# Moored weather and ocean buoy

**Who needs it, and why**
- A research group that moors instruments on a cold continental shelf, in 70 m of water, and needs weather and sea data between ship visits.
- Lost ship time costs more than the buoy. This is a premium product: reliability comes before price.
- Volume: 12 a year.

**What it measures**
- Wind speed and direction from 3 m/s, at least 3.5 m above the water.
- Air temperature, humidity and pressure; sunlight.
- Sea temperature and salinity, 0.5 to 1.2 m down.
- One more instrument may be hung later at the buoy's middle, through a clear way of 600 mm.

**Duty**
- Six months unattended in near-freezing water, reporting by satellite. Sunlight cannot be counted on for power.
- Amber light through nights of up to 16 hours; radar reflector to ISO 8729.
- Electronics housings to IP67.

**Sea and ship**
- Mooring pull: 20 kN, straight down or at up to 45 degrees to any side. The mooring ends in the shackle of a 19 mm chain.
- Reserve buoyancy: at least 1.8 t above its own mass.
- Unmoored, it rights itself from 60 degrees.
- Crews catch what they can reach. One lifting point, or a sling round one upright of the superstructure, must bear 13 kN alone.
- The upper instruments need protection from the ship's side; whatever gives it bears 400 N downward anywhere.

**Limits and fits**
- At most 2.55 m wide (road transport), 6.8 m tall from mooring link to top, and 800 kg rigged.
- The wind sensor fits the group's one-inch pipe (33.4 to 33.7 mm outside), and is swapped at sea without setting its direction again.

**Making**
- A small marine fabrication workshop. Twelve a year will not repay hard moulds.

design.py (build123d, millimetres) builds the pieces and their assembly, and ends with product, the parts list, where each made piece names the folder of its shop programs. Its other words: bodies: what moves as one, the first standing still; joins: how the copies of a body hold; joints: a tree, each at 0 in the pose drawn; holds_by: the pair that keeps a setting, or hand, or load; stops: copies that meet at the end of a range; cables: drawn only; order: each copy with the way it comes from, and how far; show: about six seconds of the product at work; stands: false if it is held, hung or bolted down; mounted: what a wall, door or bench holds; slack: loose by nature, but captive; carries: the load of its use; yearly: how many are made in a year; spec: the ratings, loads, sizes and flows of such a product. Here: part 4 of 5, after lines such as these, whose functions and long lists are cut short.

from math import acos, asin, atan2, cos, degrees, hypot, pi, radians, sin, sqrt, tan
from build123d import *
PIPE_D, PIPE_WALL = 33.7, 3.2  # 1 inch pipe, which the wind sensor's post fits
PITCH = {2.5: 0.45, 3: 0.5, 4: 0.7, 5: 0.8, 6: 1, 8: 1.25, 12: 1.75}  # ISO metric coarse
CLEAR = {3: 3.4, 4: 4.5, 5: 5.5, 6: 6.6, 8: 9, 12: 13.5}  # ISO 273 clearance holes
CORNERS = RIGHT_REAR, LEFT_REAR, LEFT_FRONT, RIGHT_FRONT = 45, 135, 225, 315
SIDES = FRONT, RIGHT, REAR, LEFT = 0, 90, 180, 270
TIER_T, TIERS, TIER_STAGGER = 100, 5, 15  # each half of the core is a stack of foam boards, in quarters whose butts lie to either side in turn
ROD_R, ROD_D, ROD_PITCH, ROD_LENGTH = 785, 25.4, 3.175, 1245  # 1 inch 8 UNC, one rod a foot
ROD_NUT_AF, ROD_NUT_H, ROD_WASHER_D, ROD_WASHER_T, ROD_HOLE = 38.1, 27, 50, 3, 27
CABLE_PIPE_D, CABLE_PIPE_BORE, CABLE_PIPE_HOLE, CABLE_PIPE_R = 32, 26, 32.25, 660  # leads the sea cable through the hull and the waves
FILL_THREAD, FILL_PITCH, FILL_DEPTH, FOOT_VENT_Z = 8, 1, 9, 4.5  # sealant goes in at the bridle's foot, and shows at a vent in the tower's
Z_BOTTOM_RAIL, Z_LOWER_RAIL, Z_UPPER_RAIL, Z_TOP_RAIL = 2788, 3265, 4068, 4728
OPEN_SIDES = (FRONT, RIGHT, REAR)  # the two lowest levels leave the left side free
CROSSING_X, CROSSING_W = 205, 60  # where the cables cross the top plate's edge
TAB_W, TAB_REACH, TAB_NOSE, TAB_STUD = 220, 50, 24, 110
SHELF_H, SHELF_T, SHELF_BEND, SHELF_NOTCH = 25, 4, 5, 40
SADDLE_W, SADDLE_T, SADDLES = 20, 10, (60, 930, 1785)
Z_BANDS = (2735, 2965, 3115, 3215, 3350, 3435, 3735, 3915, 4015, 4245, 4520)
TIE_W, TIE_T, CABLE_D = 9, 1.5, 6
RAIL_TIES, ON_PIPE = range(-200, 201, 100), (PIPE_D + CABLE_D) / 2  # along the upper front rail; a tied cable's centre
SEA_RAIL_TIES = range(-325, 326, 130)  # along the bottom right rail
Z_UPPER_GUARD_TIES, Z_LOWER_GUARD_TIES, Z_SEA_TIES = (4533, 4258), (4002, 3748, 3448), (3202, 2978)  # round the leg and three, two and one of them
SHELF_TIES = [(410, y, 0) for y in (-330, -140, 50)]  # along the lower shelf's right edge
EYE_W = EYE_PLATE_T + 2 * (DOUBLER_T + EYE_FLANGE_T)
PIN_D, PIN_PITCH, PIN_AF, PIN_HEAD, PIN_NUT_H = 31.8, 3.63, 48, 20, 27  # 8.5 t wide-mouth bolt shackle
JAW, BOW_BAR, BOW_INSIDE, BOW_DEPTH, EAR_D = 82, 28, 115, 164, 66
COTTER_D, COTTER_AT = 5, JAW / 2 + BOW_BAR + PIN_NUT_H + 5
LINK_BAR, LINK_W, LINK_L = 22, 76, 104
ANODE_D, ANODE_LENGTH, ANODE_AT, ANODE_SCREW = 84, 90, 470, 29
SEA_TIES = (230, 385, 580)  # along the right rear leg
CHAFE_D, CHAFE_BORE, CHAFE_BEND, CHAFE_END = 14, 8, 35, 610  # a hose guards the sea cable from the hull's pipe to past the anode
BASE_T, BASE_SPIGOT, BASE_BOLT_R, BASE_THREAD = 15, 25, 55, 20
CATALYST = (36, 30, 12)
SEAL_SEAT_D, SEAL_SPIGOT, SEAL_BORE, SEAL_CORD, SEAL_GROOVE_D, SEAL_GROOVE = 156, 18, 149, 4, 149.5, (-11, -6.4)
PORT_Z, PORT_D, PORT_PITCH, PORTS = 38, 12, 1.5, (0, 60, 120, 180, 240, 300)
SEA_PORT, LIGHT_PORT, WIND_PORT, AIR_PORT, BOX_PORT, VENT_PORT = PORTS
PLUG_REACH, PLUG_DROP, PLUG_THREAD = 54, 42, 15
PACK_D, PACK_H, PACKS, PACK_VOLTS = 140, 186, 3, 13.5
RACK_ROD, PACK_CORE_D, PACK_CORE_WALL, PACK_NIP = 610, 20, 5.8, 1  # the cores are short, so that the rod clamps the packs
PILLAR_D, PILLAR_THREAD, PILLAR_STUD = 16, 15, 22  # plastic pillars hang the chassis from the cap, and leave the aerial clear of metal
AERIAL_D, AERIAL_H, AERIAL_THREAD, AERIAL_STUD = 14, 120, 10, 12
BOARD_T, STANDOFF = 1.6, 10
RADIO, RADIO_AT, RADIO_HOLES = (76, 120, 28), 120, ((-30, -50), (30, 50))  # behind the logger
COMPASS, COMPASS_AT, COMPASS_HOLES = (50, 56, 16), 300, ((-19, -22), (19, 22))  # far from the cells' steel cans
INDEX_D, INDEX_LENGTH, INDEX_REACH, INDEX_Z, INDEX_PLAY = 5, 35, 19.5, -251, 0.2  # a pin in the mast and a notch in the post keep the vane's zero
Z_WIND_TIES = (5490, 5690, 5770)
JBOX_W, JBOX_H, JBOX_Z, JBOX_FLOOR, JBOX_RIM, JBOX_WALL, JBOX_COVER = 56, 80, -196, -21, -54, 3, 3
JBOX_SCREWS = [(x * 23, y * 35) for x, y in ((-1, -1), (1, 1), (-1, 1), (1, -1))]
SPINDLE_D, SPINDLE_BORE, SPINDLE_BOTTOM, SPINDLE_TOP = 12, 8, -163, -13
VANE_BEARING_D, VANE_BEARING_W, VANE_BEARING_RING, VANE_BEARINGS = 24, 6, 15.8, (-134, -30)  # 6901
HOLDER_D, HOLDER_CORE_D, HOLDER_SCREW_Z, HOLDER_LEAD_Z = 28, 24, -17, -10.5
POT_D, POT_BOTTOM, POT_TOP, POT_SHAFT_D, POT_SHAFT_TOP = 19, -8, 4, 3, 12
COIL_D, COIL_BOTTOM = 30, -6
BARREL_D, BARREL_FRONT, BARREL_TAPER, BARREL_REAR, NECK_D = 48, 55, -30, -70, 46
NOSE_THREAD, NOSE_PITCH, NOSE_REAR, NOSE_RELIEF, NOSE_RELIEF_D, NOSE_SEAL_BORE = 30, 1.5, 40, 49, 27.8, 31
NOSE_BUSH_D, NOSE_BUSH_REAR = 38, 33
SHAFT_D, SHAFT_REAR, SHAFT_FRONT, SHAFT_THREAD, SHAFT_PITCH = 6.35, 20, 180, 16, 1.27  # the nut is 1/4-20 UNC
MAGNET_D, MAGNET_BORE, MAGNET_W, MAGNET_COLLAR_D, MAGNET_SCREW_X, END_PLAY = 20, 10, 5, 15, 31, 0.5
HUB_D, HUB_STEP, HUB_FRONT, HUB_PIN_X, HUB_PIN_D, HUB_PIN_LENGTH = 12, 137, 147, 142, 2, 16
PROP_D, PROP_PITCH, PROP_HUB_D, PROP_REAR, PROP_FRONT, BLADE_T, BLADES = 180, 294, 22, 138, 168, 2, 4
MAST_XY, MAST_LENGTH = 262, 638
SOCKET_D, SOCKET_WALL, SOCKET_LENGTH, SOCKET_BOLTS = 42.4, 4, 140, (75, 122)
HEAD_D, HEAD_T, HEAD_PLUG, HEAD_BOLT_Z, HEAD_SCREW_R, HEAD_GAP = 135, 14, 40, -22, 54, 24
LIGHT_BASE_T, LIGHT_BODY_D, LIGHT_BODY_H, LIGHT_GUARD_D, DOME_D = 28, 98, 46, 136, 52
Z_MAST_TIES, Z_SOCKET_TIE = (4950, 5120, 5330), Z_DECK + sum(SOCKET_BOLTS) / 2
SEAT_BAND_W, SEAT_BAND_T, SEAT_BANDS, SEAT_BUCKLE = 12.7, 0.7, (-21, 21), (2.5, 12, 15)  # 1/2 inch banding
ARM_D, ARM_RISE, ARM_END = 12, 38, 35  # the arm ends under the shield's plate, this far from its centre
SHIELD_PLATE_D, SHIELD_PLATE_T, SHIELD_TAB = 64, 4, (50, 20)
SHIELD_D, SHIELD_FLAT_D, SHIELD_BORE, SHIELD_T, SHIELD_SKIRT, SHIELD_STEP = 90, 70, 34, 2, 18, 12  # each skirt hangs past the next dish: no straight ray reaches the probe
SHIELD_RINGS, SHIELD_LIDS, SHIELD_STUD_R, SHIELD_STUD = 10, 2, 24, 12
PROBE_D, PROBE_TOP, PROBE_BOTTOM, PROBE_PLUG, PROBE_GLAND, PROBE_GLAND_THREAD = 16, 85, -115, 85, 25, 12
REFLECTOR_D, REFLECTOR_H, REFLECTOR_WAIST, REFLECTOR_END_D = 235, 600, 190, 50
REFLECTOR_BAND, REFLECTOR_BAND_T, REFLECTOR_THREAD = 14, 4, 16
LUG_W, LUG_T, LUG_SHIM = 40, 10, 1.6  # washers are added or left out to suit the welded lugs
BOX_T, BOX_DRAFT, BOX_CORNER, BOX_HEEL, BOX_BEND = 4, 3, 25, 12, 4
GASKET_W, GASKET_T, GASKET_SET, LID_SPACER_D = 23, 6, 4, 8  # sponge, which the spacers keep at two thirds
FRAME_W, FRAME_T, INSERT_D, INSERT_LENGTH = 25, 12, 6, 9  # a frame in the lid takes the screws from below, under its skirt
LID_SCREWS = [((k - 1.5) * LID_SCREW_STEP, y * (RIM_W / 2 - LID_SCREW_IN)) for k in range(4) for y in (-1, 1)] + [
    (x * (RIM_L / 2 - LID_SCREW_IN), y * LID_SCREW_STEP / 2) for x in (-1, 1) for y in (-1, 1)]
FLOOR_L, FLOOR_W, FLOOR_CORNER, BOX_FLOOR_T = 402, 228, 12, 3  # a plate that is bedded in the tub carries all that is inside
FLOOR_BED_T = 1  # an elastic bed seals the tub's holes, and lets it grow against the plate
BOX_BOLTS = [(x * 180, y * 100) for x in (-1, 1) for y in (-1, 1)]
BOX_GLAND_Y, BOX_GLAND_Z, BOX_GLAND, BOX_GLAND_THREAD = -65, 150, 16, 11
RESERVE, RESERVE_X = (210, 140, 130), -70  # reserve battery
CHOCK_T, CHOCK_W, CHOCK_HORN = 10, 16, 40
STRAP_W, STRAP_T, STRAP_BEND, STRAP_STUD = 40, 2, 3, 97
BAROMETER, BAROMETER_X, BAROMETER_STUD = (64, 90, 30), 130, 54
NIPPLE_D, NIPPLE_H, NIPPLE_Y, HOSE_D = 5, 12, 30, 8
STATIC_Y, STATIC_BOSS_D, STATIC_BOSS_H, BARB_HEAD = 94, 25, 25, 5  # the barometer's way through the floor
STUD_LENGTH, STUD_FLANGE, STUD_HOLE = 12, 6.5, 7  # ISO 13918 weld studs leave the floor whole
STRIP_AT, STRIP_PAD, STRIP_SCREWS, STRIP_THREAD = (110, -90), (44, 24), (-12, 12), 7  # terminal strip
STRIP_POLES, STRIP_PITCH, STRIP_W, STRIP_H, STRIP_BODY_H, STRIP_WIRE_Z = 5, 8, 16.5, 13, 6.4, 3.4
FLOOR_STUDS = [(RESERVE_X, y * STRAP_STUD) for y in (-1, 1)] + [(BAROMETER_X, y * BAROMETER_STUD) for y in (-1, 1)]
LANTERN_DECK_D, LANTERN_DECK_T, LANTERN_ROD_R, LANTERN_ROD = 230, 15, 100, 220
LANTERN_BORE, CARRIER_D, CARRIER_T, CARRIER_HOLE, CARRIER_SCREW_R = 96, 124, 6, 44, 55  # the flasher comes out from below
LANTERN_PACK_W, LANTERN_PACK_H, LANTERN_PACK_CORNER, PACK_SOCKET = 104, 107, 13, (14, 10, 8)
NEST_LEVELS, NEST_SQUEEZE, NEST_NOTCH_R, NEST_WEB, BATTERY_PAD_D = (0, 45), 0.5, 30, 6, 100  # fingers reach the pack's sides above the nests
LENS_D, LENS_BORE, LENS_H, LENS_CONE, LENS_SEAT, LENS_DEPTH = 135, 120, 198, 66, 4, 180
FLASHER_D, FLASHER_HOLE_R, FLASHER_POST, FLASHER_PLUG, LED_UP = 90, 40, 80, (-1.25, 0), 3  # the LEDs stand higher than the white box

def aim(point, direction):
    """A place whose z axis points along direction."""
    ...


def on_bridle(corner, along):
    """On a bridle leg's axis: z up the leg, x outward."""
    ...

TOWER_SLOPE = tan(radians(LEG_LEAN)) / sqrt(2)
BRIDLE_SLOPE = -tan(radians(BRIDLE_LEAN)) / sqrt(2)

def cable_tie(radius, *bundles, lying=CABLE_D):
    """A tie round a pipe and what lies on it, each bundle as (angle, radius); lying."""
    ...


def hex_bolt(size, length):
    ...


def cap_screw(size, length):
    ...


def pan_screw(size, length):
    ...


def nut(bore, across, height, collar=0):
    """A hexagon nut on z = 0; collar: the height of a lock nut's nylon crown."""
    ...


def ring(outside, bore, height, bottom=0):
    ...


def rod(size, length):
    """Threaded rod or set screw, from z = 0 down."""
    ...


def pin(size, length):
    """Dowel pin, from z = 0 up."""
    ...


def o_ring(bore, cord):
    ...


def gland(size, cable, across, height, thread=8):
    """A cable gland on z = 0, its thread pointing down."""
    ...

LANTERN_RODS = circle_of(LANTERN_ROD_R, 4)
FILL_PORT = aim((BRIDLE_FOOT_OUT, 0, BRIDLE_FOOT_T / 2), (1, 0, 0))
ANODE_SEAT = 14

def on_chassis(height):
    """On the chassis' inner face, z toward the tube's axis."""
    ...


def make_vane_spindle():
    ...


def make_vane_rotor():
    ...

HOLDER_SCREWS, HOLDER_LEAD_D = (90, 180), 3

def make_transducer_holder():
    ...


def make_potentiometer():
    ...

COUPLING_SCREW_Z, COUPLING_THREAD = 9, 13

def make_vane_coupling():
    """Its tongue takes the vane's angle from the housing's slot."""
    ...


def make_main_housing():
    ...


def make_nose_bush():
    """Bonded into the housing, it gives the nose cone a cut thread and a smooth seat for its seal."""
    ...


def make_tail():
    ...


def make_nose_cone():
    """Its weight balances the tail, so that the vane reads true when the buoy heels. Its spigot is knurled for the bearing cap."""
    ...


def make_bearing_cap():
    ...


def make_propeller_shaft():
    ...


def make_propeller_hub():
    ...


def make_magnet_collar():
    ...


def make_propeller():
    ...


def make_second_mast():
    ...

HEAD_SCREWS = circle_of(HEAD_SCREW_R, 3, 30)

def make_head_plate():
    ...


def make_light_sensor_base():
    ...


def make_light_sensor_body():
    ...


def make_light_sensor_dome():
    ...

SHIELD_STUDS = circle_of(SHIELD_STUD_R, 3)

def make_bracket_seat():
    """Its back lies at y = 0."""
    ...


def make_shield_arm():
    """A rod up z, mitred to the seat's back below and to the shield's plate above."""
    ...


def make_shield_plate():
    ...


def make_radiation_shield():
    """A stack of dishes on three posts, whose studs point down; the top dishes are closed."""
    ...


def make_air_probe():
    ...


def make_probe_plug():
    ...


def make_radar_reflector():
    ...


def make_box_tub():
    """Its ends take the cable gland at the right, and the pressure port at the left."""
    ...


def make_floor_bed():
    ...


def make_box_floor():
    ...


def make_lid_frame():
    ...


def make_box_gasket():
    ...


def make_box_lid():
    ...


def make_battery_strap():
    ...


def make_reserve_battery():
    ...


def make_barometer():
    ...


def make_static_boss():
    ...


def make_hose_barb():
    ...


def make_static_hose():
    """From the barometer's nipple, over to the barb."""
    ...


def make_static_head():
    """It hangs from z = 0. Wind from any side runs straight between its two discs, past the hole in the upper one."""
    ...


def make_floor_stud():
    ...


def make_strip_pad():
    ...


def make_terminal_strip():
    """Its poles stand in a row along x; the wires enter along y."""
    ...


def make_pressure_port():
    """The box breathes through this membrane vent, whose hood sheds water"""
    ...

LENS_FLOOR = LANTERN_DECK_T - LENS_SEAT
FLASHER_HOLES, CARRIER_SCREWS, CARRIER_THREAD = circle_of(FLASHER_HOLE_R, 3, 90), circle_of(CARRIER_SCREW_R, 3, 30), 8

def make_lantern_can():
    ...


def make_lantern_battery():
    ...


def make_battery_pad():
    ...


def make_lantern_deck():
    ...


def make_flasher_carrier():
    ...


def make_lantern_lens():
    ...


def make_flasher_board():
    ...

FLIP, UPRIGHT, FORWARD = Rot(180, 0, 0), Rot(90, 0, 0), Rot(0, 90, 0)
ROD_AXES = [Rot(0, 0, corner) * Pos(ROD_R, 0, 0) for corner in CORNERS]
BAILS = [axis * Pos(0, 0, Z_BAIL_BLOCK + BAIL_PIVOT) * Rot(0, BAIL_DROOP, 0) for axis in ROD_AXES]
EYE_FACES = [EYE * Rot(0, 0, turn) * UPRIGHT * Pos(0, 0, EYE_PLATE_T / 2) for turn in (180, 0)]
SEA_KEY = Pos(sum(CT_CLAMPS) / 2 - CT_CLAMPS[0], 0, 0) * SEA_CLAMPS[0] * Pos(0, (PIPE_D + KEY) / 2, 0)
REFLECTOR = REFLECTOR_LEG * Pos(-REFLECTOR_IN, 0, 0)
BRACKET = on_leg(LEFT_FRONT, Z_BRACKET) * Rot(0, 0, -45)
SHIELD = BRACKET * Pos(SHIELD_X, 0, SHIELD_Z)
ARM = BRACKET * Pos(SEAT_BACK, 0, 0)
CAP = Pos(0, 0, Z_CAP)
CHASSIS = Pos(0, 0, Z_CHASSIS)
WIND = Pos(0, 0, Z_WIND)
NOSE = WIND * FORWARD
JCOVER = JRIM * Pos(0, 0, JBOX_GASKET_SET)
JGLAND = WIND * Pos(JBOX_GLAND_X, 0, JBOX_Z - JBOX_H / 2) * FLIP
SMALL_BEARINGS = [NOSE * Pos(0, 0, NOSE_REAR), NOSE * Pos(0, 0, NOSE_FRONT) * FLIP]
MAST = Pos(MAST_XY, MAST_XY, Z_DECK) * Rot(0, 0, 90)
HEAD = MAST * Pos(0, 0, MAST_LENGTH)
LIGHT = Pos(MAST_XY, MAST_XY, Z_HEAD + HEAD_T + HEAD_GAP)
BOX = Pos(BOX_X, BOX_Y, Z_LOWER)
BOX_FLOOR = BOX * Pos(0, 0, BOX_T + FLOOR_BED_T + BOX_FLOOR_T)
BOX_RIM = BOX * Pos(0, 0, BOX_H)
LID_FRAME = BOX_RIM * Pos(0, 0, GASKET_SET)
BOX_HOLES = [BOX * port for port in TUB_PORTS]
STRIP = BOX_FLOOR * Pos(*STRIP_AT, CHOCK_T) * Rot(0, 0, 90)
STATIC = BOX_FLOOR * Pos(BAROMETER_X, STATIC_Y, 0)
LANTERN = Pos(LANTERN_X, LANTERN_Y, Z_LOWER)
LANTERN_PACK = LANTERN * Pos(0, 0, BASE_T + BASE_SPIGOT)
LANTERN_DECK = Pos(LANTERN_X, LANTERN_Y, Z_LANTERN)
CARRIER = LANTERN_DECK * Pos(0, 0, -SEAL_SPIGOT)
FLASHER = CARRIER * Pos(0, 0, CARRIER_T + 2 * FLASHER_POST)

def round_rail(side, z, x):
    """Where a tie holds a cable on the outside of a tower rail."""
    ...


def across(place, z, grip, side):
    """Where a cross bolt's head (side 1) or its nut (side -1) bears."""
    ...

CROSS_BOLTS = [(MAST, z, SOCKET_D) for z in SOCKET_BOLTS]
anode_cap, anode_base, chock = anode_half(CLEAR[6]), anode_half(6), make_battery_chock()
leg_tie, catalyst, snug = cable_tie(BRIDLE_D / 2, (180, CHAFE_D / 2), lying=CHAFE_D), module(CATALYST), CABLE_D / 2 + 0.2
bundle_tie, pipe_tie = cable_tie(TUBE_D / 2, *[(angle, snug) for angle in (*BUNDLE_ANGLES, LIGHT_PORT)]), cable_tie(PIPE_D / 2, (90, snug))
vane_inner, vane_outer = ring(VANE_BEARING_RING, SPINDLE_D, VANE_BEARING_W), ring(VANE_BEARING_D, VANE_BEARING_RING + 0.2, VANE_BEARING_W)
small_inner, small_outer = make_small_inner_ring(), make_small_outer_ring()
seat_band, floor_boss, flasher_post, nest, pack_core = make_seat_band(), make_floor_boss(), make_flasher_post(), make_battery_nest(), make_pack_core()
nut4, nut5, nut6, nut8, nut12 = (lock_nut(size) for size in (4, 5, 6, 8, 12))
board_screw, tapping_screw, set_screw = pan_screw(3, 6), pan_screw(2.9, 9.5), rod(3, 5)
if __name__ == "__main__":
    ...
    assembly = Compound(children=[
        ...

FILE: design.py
        *[JCOVER * Pos(x, y, JBOX_COVER) * pan_screw(2.9, 13) for x, y in JBOX_SCREWS],  # Cover screw
        JGLAND * gland(12, CABLE_D, 15, 22),  # Junction gland-1
        JGLAND * Pos(0, 0, -JBOX_WALL) * FLIP * nut(12, 17, 5),  # Junction gland nut-1
        WIND * make_vane_spindle(),  # Vane spindle-1
        *[WIND * Pos(0, 0, z) * vane_inner for z in VANE_BEARINGS],  # Vane bearing inner
        *[WIND * Pos(0, 0, z) * vane_outer for z in VANE_BEARINGS],  # Vane bearing outer
        WIND * make_vane_rotor(),  # Vane rotor-1
        WIND * make_transducer_holder(),  # Transducer holder-1
        *[WIND * Rot(0, 0, a) * Pos(SPINDLE_D / 2 + 8, 0, HOLDER_SCREW_Z) * FORWARD * rod(3, 8) for a in HOLDER_SCREWS],  # Holder screw
        WIND * ring(COIL_D, HOLDER_CORE_D + 0.1, POT_TOP - COIL_BOTTOM, COIL_BOTTOM),  # Pick-up coil-1
        WIND * make_potentiometer(),  # Potentiometer-1
        WIND * Pos(0, 0, POT_SHAFT_TOP) * rod(POT_SHAFT_D, POT_SHAFT_TOP + 4),  # Potentiometer shaft-1
        WIND * make_vane_coupling(),  # Vane coupling-1
        WIND * Pos(POT_SHAFT_D / 2 + 8, 0, COUPLING_SCREW_Z) * FORWARD * rod(3, 8),  # Coupling screw-1
        WIND * make_main_housing(),  # Main housing-1
        NOSE * make_nose_bush(),  # Nose bush-1
        WIND * make_tail(),  # Tail-1
        NOSE * make_nose_cone(),  # Nose cone-1
        NOSE * Pos(0, 0, BARREL_FRONT - 2) * o_ring(27.5, 2),  # Nose seal-1
        NOSE * make_bearing_cap(),  # Bearing cap-1
        *[place * small_outer for place in SMALL_BEARINGS],  # Shaft bearing outer
        *[place * small_inner for place in SMALL_BEARINGS],  # Shaft bearing inner
        NOSE * make_propeller_shaft(),  # Propeller shaft-1
        NOSE * make_propeller_hub(),  # Propeller hub-1
        NOSE * aim((0, -HUB_PIN_LENGTH / 2, HUB_PIN_X), (0, 1, 0)) * pin(HUB_PIN_D, HUB_PIN_LENGTH),  # Drive pin-1
        NOSE * make_magnet_collar(),  # Magnet collar-1
        NOSE * aim((0, SHAFT_D / 2 + 5, MAGNET_SCREW_X), (0, 1, 0)) * set_screw,  # Collar screw-1
        NOSE * ring(MAGNET_D, MAGNET_BORE, MAGNET_W, SHAFT_REAR),  # Magnet-1
        NOSE * make_propeller(),  # Propeller-1
        NOSE * Pos(0, 0, PROP_FRONT) * nut(SHAFT_D, 11.1, 8, 2),  # Propeller nut-1

        MAST * make_second_mast(),  # Second mast-1
        *[across(*place, 1) * hex_bolt(6, 55) for place in CROSS_BOLTS],  # Socket bolt
        *[across(*place, -1) * nut6 for place in CROSS_BOLTS],  # Socket nut
        HEAD * make_head_plate(),  # Head plate-1
        across(HEAD, HEAD_BOLT_Z, PIPE_D, 1) * hex_bolt(6, 45),  # Head bolt-1
        across(HEAD, HEAD_BOLT_Z, PIPE_D, -1) * nut6,  # Head nut-1
        *[HEAD * Pos(x, y, HEAD_T) * ring(12, CLEAR[5], HEAD_GAP) for x, y in HEAD_SCREWS],  # Head spacer
        *[HEAD * Pos(x, y, 0) * FLIP * cap_screw(5, 50) for x, y in HEAD_SCREWS],  # Head screw
        LIGHT * Rot(0, 0, 90) * make_light_sensor_base(),  # Light sensor base-1
        LIGHT * Pos(0, 0, LIGHT_BASE_T) * make_light_sensor_body(),  # Light sensor body-1
        LIGHT * Pos(0, 0, LIGHT_BASE_T + LIGHT_BODY_H + 10) * make_light_sensor_dome(),  # Light sensor dome-1
        Pos(MAST_XY, MAST_XY, Z_SOCKET_TIE) * cable_tie(SOCKET_D / 2, (90, snug)),  # Socket tie-1
        *[Pos(MAST_XY, MAST_XY, z) * pipe_tie for z in Z_MAST_TIES],  # Pipe tie
        *[Pos(0, 0, z) * Rot(0, 0, WIND_PORT - 90) * pipe_tie for z in Z_WIND_TIES],  # Pipe tie
        *[round_rail(FRONT, Z_UPPER_RAIL, x) * pipe_tie for x in RAIL_TIES],  # Pipe tie
        *[round_rail(RIGHT, Z_BOTTOM_RAIL, x) * pipe_tie for x in SEA_RAIL_TIES],  # Pipe tie

        ARM * Rot(0, 0, 90) * make_bracket_seat(),  # Bracket seat-1
        *[BRACKET * Pos(0, 0, z) * seat_band for z in SEAT_BANDS],  # Seat band
        ARM * Rot(0, 90 - ARM_RISE, 0) * make_shield_arm(),  # Shield arm-1
        SHIELD * make_shield_plate(),  # Shield plate-1
        SHIELD * make_radiation_shield(),  # Radiation shield-1
        *[SHIELD * Pos(x, y, -SHIELD_PLATE_T) * FLIP * nut4 for x, y in SHIELD_STUDS],  # Shield nut
        SHIELD * Pos(0, 0, -SHIELD_PLATE_T) * FLIP * gland(PROBE_GLAND, PROBE_D, 27, 30, PROBE_GLAND_THREAD),  # Probe gland-1
        SHIELD * nut(PROBE_GLAND, 32, 6),  # Probe gland nut-1
        SHIELD * make_air_probe(),  # Air probe-1
        SHIELD * Pos(0, 0, PROBE_BOTTOM) * make_probe_plug(),  # Probe plug-1

        REFLECTOR * make_radar_reflector(),  # Radar reflector-1
        *[REFLECTOR * end * Pos(0, 0, REFLECTOR_H / 2) * ring(16, 8.4, LUG_SHIM) for end in (Pos(), FLIP)],  # Reflector washer
        *[REFLECTOR * end * Pos(0, 0, REFLECTOR_H / 2 + LUG_SHIM + LUG_T) * hex_bolt(8, 25) for end in (Pos(), FLIP)],  # Reflector bolt

        BOX * make_box_tub(),  # Box tub-1
        BOX * Pos(0, 0, BOX_T) * make_floor_bed(),  # Floor bed-1
        BOX * Pos(0, 0, BOX_T + FLOOR_BED_T) * make_box_floor(),  # Box floor-1
        *[BOX_FLOOR * Pos(x, y, 0) * floor_boss for x, y in BOX_BOLTS],  # Floor boss
        *[BOX * Pos(x, y, -SHELF_T) * FLIP * hex_bolt(8, 25) for x, y in BOX_BOLTS],  # Box bolt
        BOX_RIM * make_box_gasket(),  # Box gasket-1
        *[BOX_RIM * Pos(x, y, 0) * ring(LID_SPACER_D, 5.3, GASKET_SET) for x, y in LID_SCREWS],  # Lid spacer
        LID_FRAME * make_lid_frame(),  # Lid frame-1
        *[LID_FRAME * Pos(x, y, 0) * FLIP * ring(INSERT_D, 5, INSERT_LENGTH, -INSERT_LENGTH) for x, y in LID_SCREWS],  # Lid insert
        LID_FRAME * Pos(0, 0, FRAME_T + BOX_T) * make_box_lid(),  # Box lid-1
        *[BOX_RIM * Pos(x, y, -BOX_T) * FLIP * ring(10, 5.3, 1) for x, y in LID_SCREWS],  # Lid washer
        *[BOX_RIM * Pos(x, y, -BOX_T - 1) * FLIP * cap_screw(5, 20) for x, y in LID_SCREWS],  # Lid screw
        *[BOX_FLOOR * Pos(x, y, 0) * make_floor_stud() for x, y in FLOOR_STUDS],  # Floor stud
        *[BOX_FLOOR * Pos(x, y, STRAP_T) * ring(10, 5.3, 1) for x, y in FLOOR_STUDS],  # Floor washer
        *[BOX_FLOOR * Pos(x, y, STRAP_T + 1) * nut5 for x, y in FLOOR_STUDS],  # Floor nut
        *[BOX_FLOOR * Pos(RESERVE_X, 0, 0) * Rot(0, 0, turn) * Pos(RESERVE[0] / 2, 0, 0) * chock for turn in (0, 180)],  # Battery chock
        BOX_FLOOR * Pos(RESERVE_X, 0, 0) * make_reserve_battery(),  # Reserve battery-1
        BOX_FLOOR * Pos(RESERVE_X, 0, 0) * make_battery_strap(),  # Battery strap-1
        BOX_FLOOR * Pos(BAROMETER_X, 0, 0) * make_barometer(),  # Barometer-1
        STATIC * make_static_boss(),  # Static boss-1
        STATIC * Pos(0, 0, STATIC_BOSS_H) * make_hose_barb(),  # Hose barb-1
        BOX_FLOOR * Pos(BAROMETER_X, NIPPLE_Y, BAROMETER[2] + 1) * make_static_hose(),  # Static hose-1
        STATIC * Pos(0, 0, -BOX_FLOOR_T) * make_static_head(),  # Static head-1
        STRIP * Pos(0, 0, -CHOCK_T) * make_strip_pad(),  # Strip pad-1
        STRIP * make_terminal_strip(),  # Terminal strip-1
        *[STRIP * Pos(x, 0, STRIP_BODY_H) * pan_screw(2.5, 12) for x in STRIP_SCREWS],  # Strip screw
        BOX_HOLES[0] * gland(BOX_GLAND, CABLE_D + 0.4, 19, 25, BOX_GLAND_THREAD),  # Box gland-1
        BOX_HOLES[1] * make_pressure_port(),  # Pressure port-1
        *[place * Pos(0, 0, -BOX_T) * FLIP * nut(BOX_GLAND, 22, 5) for place in BOX_HOLES],  # Box gland nut

        LANTERN * Pos(0, 0, BASE_T) * make_lantern_can(),  # Lantern can-1
        LANTERN_PACK * make_lantern_battery(),  # Lantern battery-1
        *[LANTERN_PACK * Pos(0, 0, z) * nest for z in NEST_LEVELS],  # Battery nest
        LANTERN_PACK * Pos(0, 0, LANTERN_PACK_H) * make_battery_pad(),  # Battery pad-1
        LANTERN_PACK * Pos(0, -LANTERN_PACK_W / 2, LANTERN_PACK_H - CATALYST[1] / 2 - 5) * UPRIGHT * catalyst,  # Catalyst-2
        LANTERN_DECK * make_lantern_deck(),  # Lantern deck-1
        *[LANTERN_DECK * Pos(x, y, LANTERN_DECK_T + 10) * rod(6, LANTERN_ROD) for x, y in LANTERN_RODS],  # Lantern rod
        *[end * Pos(x, y, 0) * nut6 for end in (LANTERN_DECK * Pos(0, 0, LANTERN_DECK_T), LANTERN * Pos(0, 0, -SHELF_T) * FLIP) for x, y in LANTERN_RODS],  # Lantern nut
        CARRIER * make_flasher_carrier(),  # Flasher carrier-1
        *[CARRIER * Pos(x, y, 0) * FLIP * pan_screw(3, 12) for x, y in CARRIER_SCREWS],  # Carrier screw
        *[CARRIER * Pos(x, y, CARRIER_T + z) * flasher_post for z in (0, FLASHER_POST) for x, y in FLASHER_HOLES],  # Flasher post
        FLASHER * make_flasher_board(),  # Flasher board-1
        *[FLASHER * Pos(x, y, BOARD_T) * board_screw for x, y in FLASHER_HOLES],  # Flasher screw
        LANTERN_DECK * Pos(0, 0, LENS_FLOOR) * make_lantern_lens(),  # Lantern lens-1
    ])


# ================================================================ product
def made(name, material, finish, **more):
    return {name: {"folder": name.lower().replace(" ", "_"), "material": material, "finish": finish, **more}}


def bought(name, what, finish, material, grams, **more):
    return {name: {"bought": what, "finish": finish, "material": material, "grams": grams, **more}}


def fasteners(sizes):
    return {name: {"bought": size, "finish": "stainless steel", "material": STAINLESS} for name, size in sizes.items()}


def thread(male, d, pitch, start, end):
    return {"male": male, "d": d, "pitch": pitch, "from": list(start), "to": list(end)}


def threads(male, d, pitch, start, end, places=((0, 0),)):
    return [thread(male, d, pitch, (x, y, start), (x, y, end)) for x, y in places]


def copies(name, count, first=1):
    return [f"{name}-{k}" for k in range(first, first + count)]


def joined(how, these, those):
    """Each copy with its partner; a single name is the partner of all."""
    these, those = ([names] if isinstance(names, str) else names for names in (these, those))
    count = max(len(these), len(those))
    return [[these[k % len(these)], those[k % len(those)], how] for k in range(count)]


def at(place, x=0, y=0, z=0):
    return [round(v, 2) for v in (place * Pos(x, y, z)).position]


def way(place, x=0, y=0, z=1):
    return [round(v, 5) for v in (place * Pos(x, y, z)).position - place.position]


def put(names, direction=None, travel=None, **more):
    step = {"put": [names] if isinstance(names, str) else names, **more}
    return {**step, "from": list(direction), "travel": travel} if direction else step


def moved(names, place, *moves):
    """Put in by several straight moves, which are listed from its place outward."""
    return put(names, path=[way(place, *move) for move in moves])


def group(name, *steps):
    return {"group": name, "steps": list(steps)}


def cable(points, d=CABLE_D, finish="black rubber"):
    """Through these points of the buoy; long runs stay straight, and the short ones bend."""
    points = [Vector(*p) for p in points]
    runs = [(b - a) * (b - a).length ** 2 for a, b in zip(points, points[1:])]
    ways = [run.normalized() for run in (runs[0], *[a + b for a, b in zip(runs, runs[1:])], runs[-1])]
    return {"d": d, "finish": finish, "through": [["buoy", [round(v, 1) for v in p], [round(v, 3) for v in w]] for p, w in zip(points, ways)]}


ALUMINIUM, SHEET, STAINLESS, ACETAL = "aluminium 6061-T6", "aluminium 5052-H32", "stainless steel 316", "acetal (POM)"
YELLOW, RED, ANTIFOULING = "#e8a020", "#4a1a1c", "#474345 paint"
UP, DOWN, AHEAD, BEHIND = (0, 0, 1), (0, 0, -1), (1, 0, 0), (-1, 0, 0)
SHACKLE, GALVANISED = "wide-mouth bolt-type bow shackle, 28 bow, 32 pin, 82 jaw, galvanised, 8.5 t", "zinc steel"
LIGHT_SENSOR = "light sensor (radiometer) with levelling base, guard disc and dome, 0 to 20 mV"
POTENTIOMETER = "conductive plastic potentiometer 10k, 355 degrees, endless"
ANODE = "zinc collar anode for a 38 mm shaft, in two halves, with cast-in M6 nuts"
BEDDING = "two-part flexible polyurethane bedding resin"
PASTE = "two-part epoxy resin, thickened with chopped glass"
CORE_TIERS = ("Core waist", "Core flank", "Core bilge", "Core shoulder", "Core crown")
SMALL_BEARING = "flanged ball bearing FR188 ZZ, stainless"

pieces = {
    "Upper shell": {"folder": "hull_shell", "material": "fabric", "finish": YELLOW + " paint"},
    "Lower shell": {"folder": "hull_shell", "material": "fabric", "finish": RED + " paint"},
    **{k: v for name in CORE_TIERS for k, v in made(name, "foam", "#e6d9a8 plastic").items()},
    **bought("Outer seam tape", "glass-fibre tape 50 mm, laid in epoxy", "black plastic", "fabric", 850),
    **bought("Inner seam tape", "glass-fibre tape 50 mm, laid in epoxy", "black plastic", "fabric", 290),
    **bought("Sleeve collar", PASTE, "#c9c39a plastic", "resin", 7),
    **bought("Pad bed", BEDDING, YELLOW + " rubber", "TPU", 34),
    **bought("Rod sealant", "two-part polysulphide sealing resin, injected", "dark grey rubber", "TPU", 320),
    **bought("Fill nipple", "grease nipple M8x1, DIN 71412 A, straight, 316", "stainless steel", STAINLESS, 5, threads=threads(True, FILL_THREAD, FILL_PITCH, 0, -5.5)),
    **bought("Chafe hose", f"rubber hose {CHAFE_BORE} x {CHAFE_D}, cloth-reinforced, 520 long", "black rubber", "rubber EPDM", 65),
    **bought("Pipe grommet", f"split rubber grommet for a {CABLE_PIPE_BORE} mm bore and a {CABLE_D} mm cable", "black rubber", "rubber EPDM", 10),
    **{k: v for name in ("Rod sleeve", "Isolating bush", "Eye bush") for k, v in made(name, "phenolic laminate", "brown plastic").items()},
    **made("Cable pipe", "phenolic laminate", YELLOW + " paint"),
    **made("Top pad", "phenolic laminate", YELLOW + " paint"),
    **made("Bottom pad", "phenolic laminate", RED + " paint"),
    **bought("Through rod", f"threaded rod 1 inch 8 UNC x {ROD_LENGTH}, 316", "stainless steel", STAINLESS, 4100, threads=threads(True, ROD_D, ROD_PITCH, 0, -ROD_LENGTH)),
    **bought("Rod nut", "nylon-insert lock nut 1 inch 8 UNC, 316", "stainless steel", STAINLESS, 150, threads=threads(False, ROD_D, ROD_PITCH, 0, ROD_NUT_H - 6)),
    **bought("Rod washer", "flat washer 1 inch, 316", "stainless steel", STAINLESS, 33),
    **{k: v for name in ("Bail plate", "Bail block", "Bail", "Bail pin", "Vane spindle", "Propeller hub") for k, v in made(name, STAINLESS, "stainless steel").items()},
    **{k: v for name in ("Tower foot", "Tower leg", "Bottom rail", "Lower rail", "Upper rail", "Top rail", "Knee gusset", "Corner gusset", "Rail tab", "Top plate",
                         "Ring gusset", "Guard ring", "Reflector lug", "Mast socket", "Socket gusset", "Cable guard", "Guard saddle", "Second mast",
                         "Bracket seat", "Shield arm", "Shield plate", "Magnet collar", "Floor boss")
       for k, v in made(name, ALUMINIUM, "aluminium").items()},
    **{k: v for name in ("Lower shelf", "Upper shelf", "Rack chassis", "Battery strap", "Box floor", "Battery chock", "Strip pad")
       for k, v in made(name, SHEET, "aluminium").items()},
    **{k: v for name in ("Foot cheek", "Foot web", "Bridle leg", "Bridle rail", "Rail peg", "Eye plate", "Apex rib", "Eye doubler", "Clamp key")
       for k, v in made(name, STAINLESS, ANTIFOULING).items()},
    **made("Bridle foot", STAINLESS, ANTIFOULING, threads=[thread(False, FILL_THREAD, FILL_PITCH, at(FILL_PORT), at(FILL_PORT, z=-FILL_DEPTH))]),
    **made("Eye sleeve", "steel C45", GALVANISED),
    **{k: v for name in ("Box tub", "Box lid", "Lid frame") for k, v in made(name, "ASA", "white plastic").items()},
    **{k: v for name in ("Tube base", "Electronics tube", "Lantern can", "Lantern deck", "Pack core")
       for k, v in made(name, "PVC", "white plastic").items()},
    **{k: v for name in ("Tube cap", "Vane rotor", "Vane coupling", "Bearing cap", "Head plate", "Junction cover", "Rack disc", "Rack pillar", "Flasher carrier")
       for k, v in made(name, ACETAL, "black plastic").items()},
    **{k: v for name in ("Main housing", "Tail") for k, v in made(name, "PA12", "white paint").items()},
    **{k: v for name in ("Mounting post", "Propeller") for k, v in made(name, "PA12", "black paint").items()},
    **{k: v for name in ("Logger board", "Junction board", "Flasher board") for k, v in made(name, "FR4", "green plastic").items()},
    **made("Clamp cap", ACETAL, "grey plastic"),
    **made("Clamp base", ACETAL, "grey plastic"),
    **made("Transducer holder", "PVC", "black plastic"),
    **made("Tube collar", "PVC", "black plastic"),
    **made("Wind mast", ALUMINIUM, "black paint"),
    **made("Static boss", ALUMINIUM, "aluminium", threads=threads(False, PORT_D, PORT_PITCH, 0, STATIC_BOSS_H)),
    **{k: v for name in ("Foam ring", "Battery nest", "Battery pad") for k, v in made(name, "foam", "dark grey plastic").items()},
    **made("Box gasket", "foam", "black rubber"),
    **made("Junction gasket", "rubber EPDM", "black rubber"),
    **bought("Lantern lens", f"marine lantern lens {LENS_D} mm, moulded amber acrylic Fresnel drum with bird spike", "#d8420e plastic", "acrylic", 1240),
    **made("Nose bush", "PVC", "white plastic", threads=threads(False, NOSE_THREAD, NOSE_PITCH, NOSE_RELIEF + 1, NOSE_BUSH_REAR)),
    **made("Nose cone", ALUMINIUM, "black anodised aluminium", threads=threads(True, NOSE_THREAD, NOSE_PITCH, NOSE_REAR, NOSE_RELIEF)),
    **made("Propeller shaft", STAINLESS, "stainless steel"),
    **bought("Guard band", "cable tie 9 x 380, black nylon", "black plastic", "PA6", 6),
    **bought("Bundle tie", "cable tie 9 x 760, black nylon", "black plastic", "PA6", 11),
    **bought("Top tie", "cable tie 9 x 760, black nylon", "black plastic", "PA6", 11),
    **bought("Pipe tie", "cable tie 9 x 200, black nylon", "black plastic", "PA6", 3),

    **{k: v for name in ("Leg tie", "Upper guard tie", "Lower guard tie", "Tower tie", "Socket tie")
       for k, v in bought(name, "cable tie 9 x 260, black nylon", "black plastic", "PA6", 4).items()},
    **{k: v for name in ("Crossing tie", "Deck tie", "Shelf tie") for k, v in bought(name, "cable tie 9 x 200, black nylon", "black plastic", "PA6", 2).items()},
    **bought("Tube trim", "rubber edge trim, U-section for 6 mm plate with a 4 mm back, 560 long", "black rubber", "rubber EPDM", 62),
    **bought("Edge trim", f"rubber edge trim, U-section for 6 mm plate, {CROSSING_W} long", "black rubber", "rubber EPDM", 4),
    **bought("Shackle bow", SHACKLE, GALVANISED, "steel C45", 3000),
    **bought("Shackle pin", SHACKLE, GALVANISED, "alloy steel 42CrMo4", 1400, threads=threads(True, PIN_D, PIN_PITCH, JAW / 2 + BOW_BAR - 4, COTTER_AT + 9)),
    **bought("Shackle nut", "shackle nut 1 1/4 inch 7 UNC, galvanised", GALVANISED, "steel C45", 250, threads=threads(False, PIN_D, PIN_PITCH, 0, PIN_NUT_H)),
    **bought("Cotter pin", "split pin ISO1234 5 x 50, 316", "stainless steel", STAINLESS, 8),
    **bought("Mooring link", f"oblong link 7/8 inch, {LINK_W} x {LINK_L} inside, galvanised", GALVANISED, "alloy steel 42CrMo4", 1100),
    **bought("Anode cap", ANODE, "#4d4f52 paint", "zinc", 1050),
    **bought("Anode base", ANODE, "#4d4f52 paint", "zinc", 1050, threads=[thread(False, 6, PITCH[6], (x, 0.5, 0), (x, ANODE_SEAT, 0))
                                                                          for x in (-ANODE_SCREW, ANODE_SCREW)]),
    **bought("Sea sensor", "sea temperature and conductivity recorder, 12 V 0.3 W (7 to 16 V), RS-232", "#cfc6bd plastic", "PVC", 4500),
    **bought("Bulkhead connector", "wet-mate bulkhead connector M12 x 1.5, 6 pins, 5 A, with O-ring", "black rubber", "brass C360", 35,
             threads=threads(True, PORT_D, PORT_PITCH, 0, -11) + threads(True, PLUG_THREAD, 1, 28, 7)),
    **bought("Angled plug", "wet-mate right-angle cable plug, 6 pins, keyed, with locking sleeve", "black rubber",
             "rubber CR", 30, threads=threads(False, PLUG_THREAD, 1, 9, 28)),
    **bought("Vent plug", "sealed vent plug M12 x 1.5 with O-ring", "brass", "brass C360", 40, threads=threads(True, PORT_D, PORT_PITCH, 0, -10)),
    **bought("Relief valve", "pressure relief valve M12 x 1.5 with O-ring, opens at 0.3 bar, 316", "stainless steel", STAINLESS, 24,
             threads=threads(True, PORT_D, PORT_PITCH, 0, -10)),
    "Cap seal": {"bought": f"ORING {SEAL_BORE}x{SEAL_CORD}", "material": "rubber NBR"},
    "Nose seal": {"bought": "ORING 27.5x2", "material": "rubber NBR"},
    **bought("Battery pack", "alkaline battery pack 13.5 V 45 Ah, 27 D cells, with 3 A fuse and leads", "#24486e plastic", "PVC", 4000),
    **bought("Reserve battery", "alkaline battery pack 13.5 V 75 Ah, 45 D cells, with 3 A fuse and leads", "#24486e plastic", "PVC", 6600),
    **bought("Lantern battery", "alkaline battery pack 12 V 32 Ah, 32 C cells, with 1 A fuse and keyed socket", "#24486e plastic", "PVC", 2300),
    **bought("Rack rod", f"glass-fibre threaded rod M8 x {RACK_ROD}", "brown plastic", "FR4", 50, threads=threads(True, 8, PITCH[8], 0, -RACK_ROD)),
    **bought("Satellite transmitter", "Argos satellite transmitter 12 V 1 W (7 to 16 V), with coaxial socket", "aluminium",
             ALUMINIUM, 340, threads=threads(False, 3, PITCH[3], 0, 8, RADIO_HOLES)),
    **bought("Aerial", "helical whip aerial 401.65 MHz, with M10 x 1 stud and coaxial lead", "black rubber", "PVC", 35,
             threads=threads(True, AERIAL_THREAD, 1, 0, -AERIAL_STUD)),
    **bought("Aerial nut", "thin nut M10 x 1, brass", "brass", "brass C360", 3, threads=threads(False, AERIAL_THREAD, 1, 0, 4)),
    **bought("Compass", "fluxgate compass module 12 V 0.5 W (7 to 16 V), serial", "black plastic", "ABS", 60, threads=threads(False, 3, PITCH[3], 0, 8, COMPASS_HOLES)),
    **bought("Desiccant", "desiccant pack 50 g, self-adhesive", "white plastic", "fabric", 55),
    **bought("Catalyst", "palladium catalyst pack that turns hydrogen to water, flame-arrested, self-adhesive", "grey plastic", "ABS", 15),
    **bought("Barometer", "digital barometer 12 V 0.1 W (7 to 16 V), RS-232, with hose nipple", "aluminium", ALUMINIUM, 280),
    **bought("Hose barb", "hose barb 5 mm, M12 x 1.5 with O-ring, nylon", "white plastic", "PA6", 3, threads=threads(True, PORT_D, PORT_PITCH, 0, -10)),
    **bought("Static hose", f"silicone hose {NIPPLE_D - 0.4} x {HOSE_D}, 150 long", "white rubber", "silicone", 6),
    **bought("Static head", "static pressure head with water-repellent filter, M12 x 1.5 with O-ring", "grey plastic", "PC", 45,
             threads=threads(True, PORT_D, PORT_PITCH, 0, BOX_FLOOR_T + 10)),
    **bought("Standoff", "hexagon standoff M3 x 10, female-female", "brass", "brass C360", 2, threads=threads(False, 3, PITCH[3], 0, STANDOFF)),
    **bought("Flasher post", f"hexagon standoff M3 x {FLASHER_POST}, male-female", "brass", "brass C360", 17,
             threads=threads(True, 3, PITCH[3], 0, -6) + threads(False, 3, PITCH[3], FLASHER_POST, FLASHER_POST - 8)),
    **bought("Terminal strip", "screw terminal strip, 5 ways, 8 mm pitch, 2.5 mm2", "white plastic", "PA6", 11),
    **bought("Floor bed", BEDDING, "white rubber", "TPU", 110),
    **bought("Floor stud", f"weld stud M5 x {STUD_LENGTH}, ISO 13918 PT, aluminium", "aluminium", SHEET, 0.7, threads=threads(True, 5, PITCH[5], STUD_LENGTH, 2)),
    **bought("Lid spacer", f"spacer sleeve 5.3 x {LID_SPACER_D} x {GASKET_SET}, 316", "stainless steel", STAINLESS, 0.9),
    **bought("Band clamp", "worm-drive band clamp 32 to 50, 316", "stainless steel", STAINLESS, 22),
    **bought("Junction gland", "cable gland M12 x 1.5, nylon, IP68", "black plastic", "PA6", 4, threads=threads(True, 12, 1.5, 0, -8)),
    **bought("Junction gland nut", "gland locknut M12 x 1.5, nylon", "black plastic", "PA6", 1, threads=threads(False, 12, 1.5, 0, 5)),
    **bought("Probe gland", "cable gland M25 x 1.5, nylon, IP68", "grey plastic", "PA6", 16, threads=threads(True, PROBE_GLAND, 1.5, 0, -PROBE_GLAND_THREAD)),
    **bought("Probe gland nut", "gland locknut M25 x 1.5, nylon", "grey plastic", "PA6", 3, threads=threads(False, PROBE_GLAND, 1.5, 0, 6)),
    **bought("Box gland", "cable gland M16 x 1.5, nylon, IP68", "black plastic", "PA6", 7, threads=threads(True, BOX_GLAND, 1.5, 0, -BOX_GLAND_THREAD)),
    **bought("Pressure port", "hooded membrane vent M16 x 1.5, IP68", "white plastic", "PA6", 7, threads=threads(True, BOX_GLAND, 1.5, 0, -BOX_GLAND_THREAD)),
    **bought("Box gland nut", "gland locknut M16 x 1.5, nylon", "black plastic", "PA6", 2, threads=threads(False, BOX_GLAND, 1.5, 0, 5)),
    "Vane bearing inner": {"bought": "BEARING 6901", "material": "stainless steel 420"},
    "Vane bearing outer": {"bought": "BEARING 6901", "material": "stainless steel 420"},
    **bought("Shaft bearing inner", SMALL_BEARING, "stainless steel", "stainless steel 420", 0.8),
    **bought("Shaft bearing outer", SMALL_BEARING, "stainless steel", "stainless steel 420", 1.6),
    **bought("Pick-up coil", "self-bonded air coil 24 x 30 x 10, 2k", "copper", "copper", 14),
    **bought("Potentiometer", POTENTIOMETER, "blue plastic", "PBT-GF30", 9),
    **bought("Potentiometer shaft", POTENTIOMETER, "stainless steel", "stainless steel 304", 1),
    **bought("Magnet", "ring magnet 20 x 10 x 5, six poles, ferrite", "dark grey plastic", "sintered steel", 6),
    **bought("Propeller nut", "nylon-insert lock nut 1/4-20 UNC, 316", "stainless steel", STAINLESS, 3, threads=threads(False, SHAFT_D, SHAFT_PITCH, 0, 6)),
    **bought("Head spacer", "spacer sleeve 5.5 x 12 x 24, 316", "stainless steel", STAINLESS, 17),
    **bought("Light sensor base", LIGHT_SENSOR, "black paint", ALUMINIUM, 900, threads=threads(False, 5, PITCH[5], 0, 16, HEAD_SCREWS)),
    **bought("Light sensor body", LIGHT_SENSOR, "white paint", ALUMINIUM, 800),
    **bought("Light sensor dome", LIGHT_SENSOR, "clear", "glass", 30),
    **bought("Seat band", f"banding {SEAT_BAND_W} x {SEAT_BAND_T} with an ear buckle, 316, drawn tight by its tool", "stainless steel", STAINLESS, 17, flexible=True),
    **bought("Radiation shield", f"multi-plate radiation shield {SHIELD_D} x 150, 12 plates, for probes to {PROBE_D} mm, on three M4 studs of 316", "white plastic", "ASA", 260,
             threads=threads(True, 4, PITCH[4], 0, -SHIELD_STUD, SHIELD_STUDS)),
    **bought("Air probe", "air temperature and humidity probe 12 V 0.05 W (7 to 16 V), 0 to 1 V", "grey plastic", "PC", 70,
             threads=threads(True, PROBE_D, 0.75, PROBE_BOTTOM, PROBE_BOTTOM + 12)),
    **bought("Probe plug", "moulded in-line cable plug, 4 pins, keyed, with locking ring", "black rubber", "rubber CR", 35, threads=threads(False, PROBE_D, 0.75, 10, 0)),
    **bought("Radar reflector", "radar reflector to ISO 8729:1997, stacked corner array in a sealed case 240 x 600, 2.5 m2 over 240 degrees, with an M8 bush at each end",
             "white plastic", "HDPE", 2000, threads=[thread(False, 8, PITCH[8], (0, 0, end * REFLECTOR_H / 2), (0, 0, end * (REFLECTOR_H / 2 - REFLECTOR_THREAD))) for end in (1, -1)]),
    **fasteners({
        "Tab stud": f"ROD M12x{TAB_STUD}", "Tab nut": "ISO7040 M12", "Anode screw": "ISO4762 M6x30",
        "Clamp bolt": "ISO4017 M8x80", "Base bolt": "ISO4017 M8x20", "Cap screw": "ISO4762 M5x20",
        "Rack nut": "ISO7040 M8", "Chassis screw": "ISO4762 M5x16", "Logger screw": "ISO7045 M3x6", "Rack screw": "ISO7045 M3x8",
        "Wind mast bolt": "ISO4017 M6x65", "Wind mast nut": "ISO7040 M6", "Junction screw": "TAPPING 2.9x9.5", "Cover screw": "TAPPING 2.9x13",
        "Holder screw": "ISO4026 M3x8", "Coupling screw": "ISO4026 M3x8", "Collar screw": "ISO4026 M3x5", "Drive pin": f"ISO2338 {HUB_PIN_D}x{HUB_PIN_LENGTH}",
        "Pillar stud": f"ROD M5x{PILLAR_STUD}", "Index pin": f"ISO2338 {INDEX_D}x{INDEX_LENGTH}",
        "Socket bolt": "ISO4017 M6x55", "Socket nut": "ISO7040 M6", "Head bolt": "ISO4017 M6x45", "Head nut": "ISO7040 M6", "Head screw": "ISO4762 M5x50",
        "Shield nut": "ISO10511 M4", "Reflector bolt": "ISO4017 M8x25",
        "Lid screw": "ISO4762 M5x20", "Lid washer": "ISO7089 M5", "Lid insert": f"INSERT M5x{INSERT_LENGTH}", "Box bolt": "ISO4017 M8x25",
        "Reflector washer": "ISO7089 M8", "Floor washer": "ISO7089 M5", "Floor nut": "ISO7040 M5", "Strip screw": "ISO7045 M2.5x12",
        "Lantern rod": f"ROD M6x{LANTERN_ROD}", "Lantern nut": "ISO7040 M6", "Flasher screw": "ISO7045 M3x6", "Carrier screw": "ISO7045 M3x12"}),
}

LEGS, BRIDLE_LEGS = copies("Tower leg", 4), copies("Bridle leg", 4)
TIED_PIPES = ["Second mast-1"] * len(Z_MAST_TIES) + ["Wind mast-1"] * len(Z_WIND_TIES) + ["Upper rail-1"] * len(RAIL_TIES) + ["Bottom rail-2"] * len(SEA_RAIL_TIES)
UNDER_GUARD = copies("Upper guard tie", len(Z_UPPER_GUARD_TIES)) + copies("Lower guard tie", len(Z_LOWER_GUARD_TIES)) + copies("Tower tie", len(Z_SEA_TIES))
UPPER_CORE, LOWER_CORE = ([copies(name, 4, first) for name in CORE_TIERS] for first in (1, 5))
CORE_STACK = LOWER_CORE[::-1] + UPPER_CORE
LEG_PAIRS = {FRONT: (2, 3), RIGHT: (3, 0), REAR: (0, 1), LEFT: (1, 2)}  # the legs at the ends of each side


def rail_welds(name, sides, legs):
    return [[f"{name}-{k}", legs[end], "weld"] for k, side in enumerate(sides, 1) for end in LEG_PAIRS[side]]


# The tower is MIG welded with 5356 filler and the bridle TIG welded with 316L, each with its feet bolted to the jig that also sets the hull's sleeves.
# The lifting bay's fillets are 8 mm. At twice the buoy's weight on one leg, legs, rails and feet reach 100 of the 110 MPa that welding leaves them.
# The rods' nuts are greased and tightened to 260 N m, which clamps the feet with 60 kN. Sealant is then pumped up from each nipple, at about 2 bar
# for 5 minutes, until it shows at the vent above. Every O-ring gets silicone grease.
# Before the tube or the lantern is opened, its vent plug or relief valve is taken out.
# Every nut that clamps a frame or bracket has a nylon insert; screws in tapped holes get a threadlocker that is safe for plastics.
joins = [
    *[join for tier in CORE_STACK for join in joined("glue", tier, tier[1:] + tier[:1])],
    *[join for half in (UPPER_CORE, LOWER_CORE) for tier, over in zip(half, half[1:]) for join in joined("glue", tier, over)],
    *joined("glue", UPPER_CORE[0], [LOWER_CORE[0][-k] for k in range(4)]), *joined("glue", sum(UPPER_CORE, []), copies("Rod sleeve", 4)),
    *joined("glue", ["Lower shell-1", "Outer seam tape-1", "Inner seam tape-1", "Cable pipe-1", *sum(UPPER_CORE, [])], "Upper shell-1"),
    *joined("glue", ["Outer seam tape-1", "Inner seam tape-1", "Cable pipe-1", *copies("Pad bed", 4, 5), *sum(LOWER_CORE, [])], "Lower shell-1"),
    *joined("glue", copies("Pad bed", 4), "Upper shell-1"), *joined("glue", copies("Top pad", 4) + copies("Bottom pad", 4), copies("Pad bed", 8)),
    *joined("glue", copies("Top pad", 4) + copies("Bottom pad", 4) + copies("Sleeve collar", 8), copies("Rod sleeve", 4)),
    *joined("glue", copies("Sleeve collar", 4), "Upper shell-1"), *joined("glue", copies("Sleeve collar", 4, 5), "Lower shell-1"),
    *joined("glue", copies("Rod sealant", 4), copies("Rod sleeve", 4)), *joined("press", copies("Pipe grommet", 2), "Cable pipe-1"),
    *[[pin_copy, f"Bail-{k}", "weld"] for k in range(1, 5) for pin_copy in copies("Bail pin", 2, 2 * k - 1)],
    *joined("weld", copies("Bail plate", 4), copies("Bail block", 4)),
    *joined("weld", copies("Tower foot", 4) + copies("Ring gusset", 4), LEGS),
    *rail_welds("Bottom rail", OPEN_SIDES, LEGS), *rail_welds("Lower rail", OPEN_SIDES, LEGS),
    *rail_welds("Upper rail", SIDES, LEGS), *rail_welds("Top rail", SIDES, LEGS),
    *joined("weld", copies("Knee gusset", 4), [LEGS[k] for k in LEG_PAIRS[FRONT] + LEG_PAIRS[REAR]]),
    *joined("weld", copies("Knee gusset", 4), ["Bottom rail-1", "Bottom rail-1", "Bottom rail-3", "Bottom rail-3"]),
    *joined("weld", copies("Corner gusset", 2) + copies("Rail tab", 2), ["Bottom rail-1", "Bottom rail-3"]),
    *joined("weld", copies("Corner gusset", 2), "Bottom rail-2"),
    *joined("weld", copies("Lower rail", 3), "Lower shelf-1"), *joined("weld", copies("Upper rail", 4), "Upper shelf-1"),
    *joined("weld", [*copies("Top rail", 4), "Mast socket-1"], "Top plate-1"),
    *joined("weld", copies("Socket gusset", 2), "Top plate-1"), *joined("weld", copies("Socket gusset", 2), "Mast socket-1"),
    *joined("glue", ["Tube trim-1", "Edge trim-1"], "Top plate-1"),
    *joined("weld", copies("Ring gusset", 4), "Guard ring-1"), *joined("weld", copies("Reflector lug", 2), LEGS[2]),
    *joined("weld", copies("Guard saddle", len(SADDLES)), "Cable guard-1"),
    *joined("tie", copies("Guard band", len(Z_BANDS)), "Cable guard-1"), *joined("tie", copies("Guard band", len(Z_BANDS)) + UNDER_GUARD, LEGS[3]),
    ["Tower tie-3", LEGS[2], "tie"], ["Socket tie-1", "Mast socket-1", "tie"],
    *joined("tie", ["Crossing tie-1", "Deck tie-1"], "Top plate-1"), *joined("tie", copies("Shelf tie", len(SHELF_TIES)), "Lower shelf-1"),
    *joined("weld", copies("Foot cheek", 8), copies("Bridle foot", 4)), *joined("weld", copies("Foot web", 8), BRIDLE_LEGS),
    *joined("weld", copies("Foot cheek", 8), copies("Foot web", 4)), *joined("weld", copies("Foot cheek", 8), copies("Foot web", 4, 5)),
    *rail_welds("Bridle rail", (FRONT, REAR), BRIDLE_LEGS), *joined("weld", copies("Rail peg", 2), copies("Bridle rail", 2)),
    *joined("weld", [*BRIDLE_LEGS[::2], *copies("Apex rib", 2), *copies("Eye doubler", 2)], "Eye plate-1"), *joined("weld", BRIDLE_LEGS[1::2], copies("Apex rib", 2)),
    *joined("weld", copies("Apex rib", 2), copies("Eye doubler", 2)), *joined("glue", copies("Eye bush", 2), copies("Eye doubler", 2)),
    *joined("glue", copies("Eye bush", 2), "Eye plate-1"), *joined("glue", copies("Eye bush", 2), "Eye sleeve-1"),
    ["Clamp key-1", "Bridle rail-2", "weld"], *[[tie, held, "tie"] for tie in copies("Leg tie", len(SEA_TIES)) for held in (BRIDLE_LEGS[0], "Chafe hose-1")],
    *joined("clamp", copies("Anode cap", 2) + copies("Anode base", 2), [BRIDLE_LEGS[3], BRIDLE_LEGS[0]]),
    *[[half, held, "clamp"] for half in copies("Clamp cap", 2) + copies("Clamp base", 2) for held in ("Bridle rail-2", "Sea sensor-1")],
    *joined("glue", ["Tube base-1", "Tube collar-1"], "Electronics tube-1"),  # solvent cement
    *joined("tie", [*copies("Bundle tie", 2), "Top tie-1"], "Electronics tube-1"), *joined("tie", copies("Pipe tie", len(TIED_PIPES)), TIED_PIPES),
    *joined("glue", copies("Pack core", PACKS), copies("Battery pack", PACKS)),
    *joined("glue", ["Desiccant-1", "Catalyst-1"], "Rack chassis-1"), ["Index pin-1", "Wind mast-1", "press"],
    ["Nose bush-1", "Main housing-1", "glue"], ["Band clamp-1", "Mounting post-1", "clamp"], ["Mounting post-1", "Wind mast-1", "clamp"],
    ["Vane spindle-1", "Mounting post-1", "glue"], *joined("glue", ["Pick-up coil-1", "Potentiometer-1"], "Transducer holder-1"),
    *joined("press", copies("Vane bearing outer", 2), "Vane rotor-1"), ["Main housing-1", "Vane rotor-1", "snap"], ["Tail-1", "Main housing-1", "glue"],
    *joined("press", [*copies("Shaft bearing outer", 2), "Bearing cap-1"], "Nose cone-1"),
    ["Drive pin-1", "Propeller shaft-1", "press"], ["Magnet-1", "Magnet collar-1", "glue"],
    ["Air probe-1", "Probe gland-1", "clamp"], *joined("weld", ["Bracket seat-1", "Shield plate-1"], "Shield arm-1"),
    *joined("tie", copies("Seat band", 2), "Bracket seat-1"), *joined("tie", copies("Seat band", 2), LEGS[2]),
    *joined("glue", ["Box floor-1", "Box tub-1"], "Floor bed-1"),
    ["Lid frame-1", "Box lid-1", "glue"], *joined("press", copies("Lid insert", len(LID_SCREWS)), "Lid frame-1"),  # methacrylate; the inserts are set hot
    *joined("weld", [*copies("Floor stud", 4), *copies("Floor boss", 4), *copies("Battery chock", 2), "Strip pad-1", "Static boss-1"], "Box floor-1"),
    *joined("press", "Static hose-1", ["Barometer-1", "Hose barb-1"]),
    ["Tube base-2", "Lantern can-1", "glue"], ["Lantern lens-1", "Lantern deck-1", "glue"],
    *joined("glue", ["Battery pad-1", "Catalyst-2", *copies("Battery nest", 2)], "Lantern battery-1"),
    *joined("press", copies("Battery nest", 2), "Lantern can-1"),  # squeezed sponge, which pulls out by hand
]

OUTWARD = [way(axis, 1, 0, 0) for axis in ROD_AXES]
BRIDLE_AXES = [on_bridle(corner, 0) for corner in CORNERS]
FACING = way(on_chassis(0))
BACK = [-v for v in FACING]


def bolted(bolts, nuts, direction, travel):
    return [put(bolts, direction, travel), put(nuts, [-v for v in direction], 20)]


order = [
    put(CORE_STACK[0][0]), *[put(quarter, UP, TIER_T + 20) for quarter in sum(CORE_STACK, [])[1:]],
    put("Upper shell-1", UP, 500), put("Lower shell-1", DOWN, 500),
    put(["Outer seam tape-1", "Inner seam tape-1"], in_place="wound"),
    put([*copies("Rod sleeve", 4), "Cable pipe-1"], UP, 1200), put(copies("Sleeve collar", 8), in_place="poured"), put(copies("Pad bed", 8), in_place="poured"),
    put(copies("Bottom pad", 4), DOWN, 160), put(copies("Top pad", 4), UP, 120), put("Pipe grommet-1", UP, 30), put("Pipe grommet-2", DOWN, 30),

    group("bridle", put("Eye plate-1"), *[put(f"Eye doubler-{k}", way(face), 40) for k, face in enumerate(EYE_FACES, 1)],
          *[put(f"Apex rib-{k}", OUTWARD[2 * k - 1], 60) for k in (1, 2)],
          *[put(name, way(axis, 1, 0, 0), 80) for name, axis in zip(BRIDLE_LEGS, BRIDLE_AXES)],
          *[moved(f"Bridle rail-{k}", Rot(0, 0, side), (0, 200 * BRIDLE_SLOPE, 200), (0, -300, 0)) for k, side in ((1, FRONT), (2, REAR))],
          put(copies("Rail peg", 2), UP, 120), put("Clamp key-1", way(SEA_KEY, 0, 1, 0), 30),
          *[put([f"Foot web-{k}", f"Foot web-{k + 4}"], way(axis), 260) for k, axis in enumerate(BRIDLE_AXES, 1)],
          *[put(f"Foot cheek-{k + first}", way(axis, 0, side, 0), 80) for first, side in ((1, -1), (5, 1)) for k, axis in enumerate(ROD_AXES)],
          put(copies("Bridle foot", 4), UP, 50), *[put(f"Eye bush-{k}", way(face), 40) for k, face in enumerate(EYE_FACES, 1)],
          put("Eye sleeve-1", way(EYE_FACES[0]), EYE_W + 10), *[put(f"Fill nipple-{k}", out, 20) for k, out in enumerate(OUTWARD, 1)]),
    put("@bridle", DOWN, 200),
    put(copies("Through rod", 4), UP, 1250),
    *[moved(name, axis, (0, 0, -drop), (150, 0, 0)) for k, axis in enumerate(ROD_AXES) for name, drop in ((f"Rod washer-{k + 1}", 40), (f"Rod nut-{k + 5}", 36))],

    group("lower deck", put("Lower shelf-1"), put(copies("Lower rail", 3), DOWN, 60)),
    group("upper deck", put("Upper shelf-1"), put(copies("Upper rail", 4), DOWN, 60)),
    group("top deck", put("Top plate-1"), put(copies("Top rail", 4), DOWN, 60), put("Mast socket-1", UP, 40), put(copies("Socket gusset", 2), UP, 160)),
    group("tower", put(LEGS[0]), *[put(deck, OUTWARD[2], 150) for deck in ("@lower deck", "@upper deck", "@top deck")],
          *[put(name, out, 150) for name, out in zip(LEGS[1:], OUTWARD[1:])],
          *[moved(f"Bottom rail-{k}", Rot(0, 0, side), (0, -100 * TOWER_SLOPE, -100), (0, -150, 0)) for k, side in enumerate(OPEN_SIDES, 1)],
          put(copies("Tower foot", 4), DOWN, 50), put(copies("Corner gusset", 2), DOWN, 250),
          put(copies("Knee gusset", 2), (0, -1, TOWER_SLOPE), 100), put(copies("Knee gusset", 2, 3), (0, 1, TOWER_SLOPE), 100),
          put(copies("Rail tab", 2), UP, 60), *[put(f"Ring gusset-{k}", out, 100) for k, out in enumerate(OUTWARD, 1)], put("Guard ring-1", UP, 100),
          put(copies("Reflector lug", 2), way(REFLECTOR, -1, 0, 0), 60),
          put(copies("Tab stud", 2), DOWN, 90), put(copies("Tab nut", 2), UP, 70), put(copies("Tab nut", 2, 3), DOWN, 70)),
    put("@tower", UP, 150), put(copies("Isolating bush", 4), UP, 110),
    *[group(f"bail {k}", put(f"Bail block-{k}"), put(f"Bail-{k}", way(place, 1, 0, 0), 70),
            *[put(f"Bail pin-{2 * k + first}", way(place, 0, side, 0), 40) for first, side in ((-1, -1), (0, 1))], put(f"Bail plate-{k}", DOWN, 40))
      for k, place in enumerate(BAILS, 1)],
    *[put(f"@bail {k}", UP, 100) for k in range(1, 5)], put(copies("Rod nut", 4), UP, 50), put(copies("Rod sealant", 4), in_place="poured"),

    put("Tube trim-1", in_place="wound"),  # a strip that is pushed on round the hole's edge
    put("Edge trim-1", (0, -1, 0), 30),
    group("tube", put("Electronics tube-1"), put("Tube base-1", DOWN, 50), put("Tube collar-1", UP, 50), put("Foam ring-1", UP, 1200)),
    put("@tube", UP, 700), moved([*copies("Base bolt", 4), "Relief valve-1"], CAP, (0, 0, -90), (0, -600, 0)),
    group("chassis", put("Rack chassis-1"), put("Aerial-1", UP, 30), moved("Aerial nut-1", CHASSIS, (0, 0, -20), (0, -80, 0))),
    *[group(f"pack {k}", put(f"Battery pack-{k}"), put(f"Pack core-{k}", UP, PACK_H + 10)) for k in range(1, PACKS + 1)],
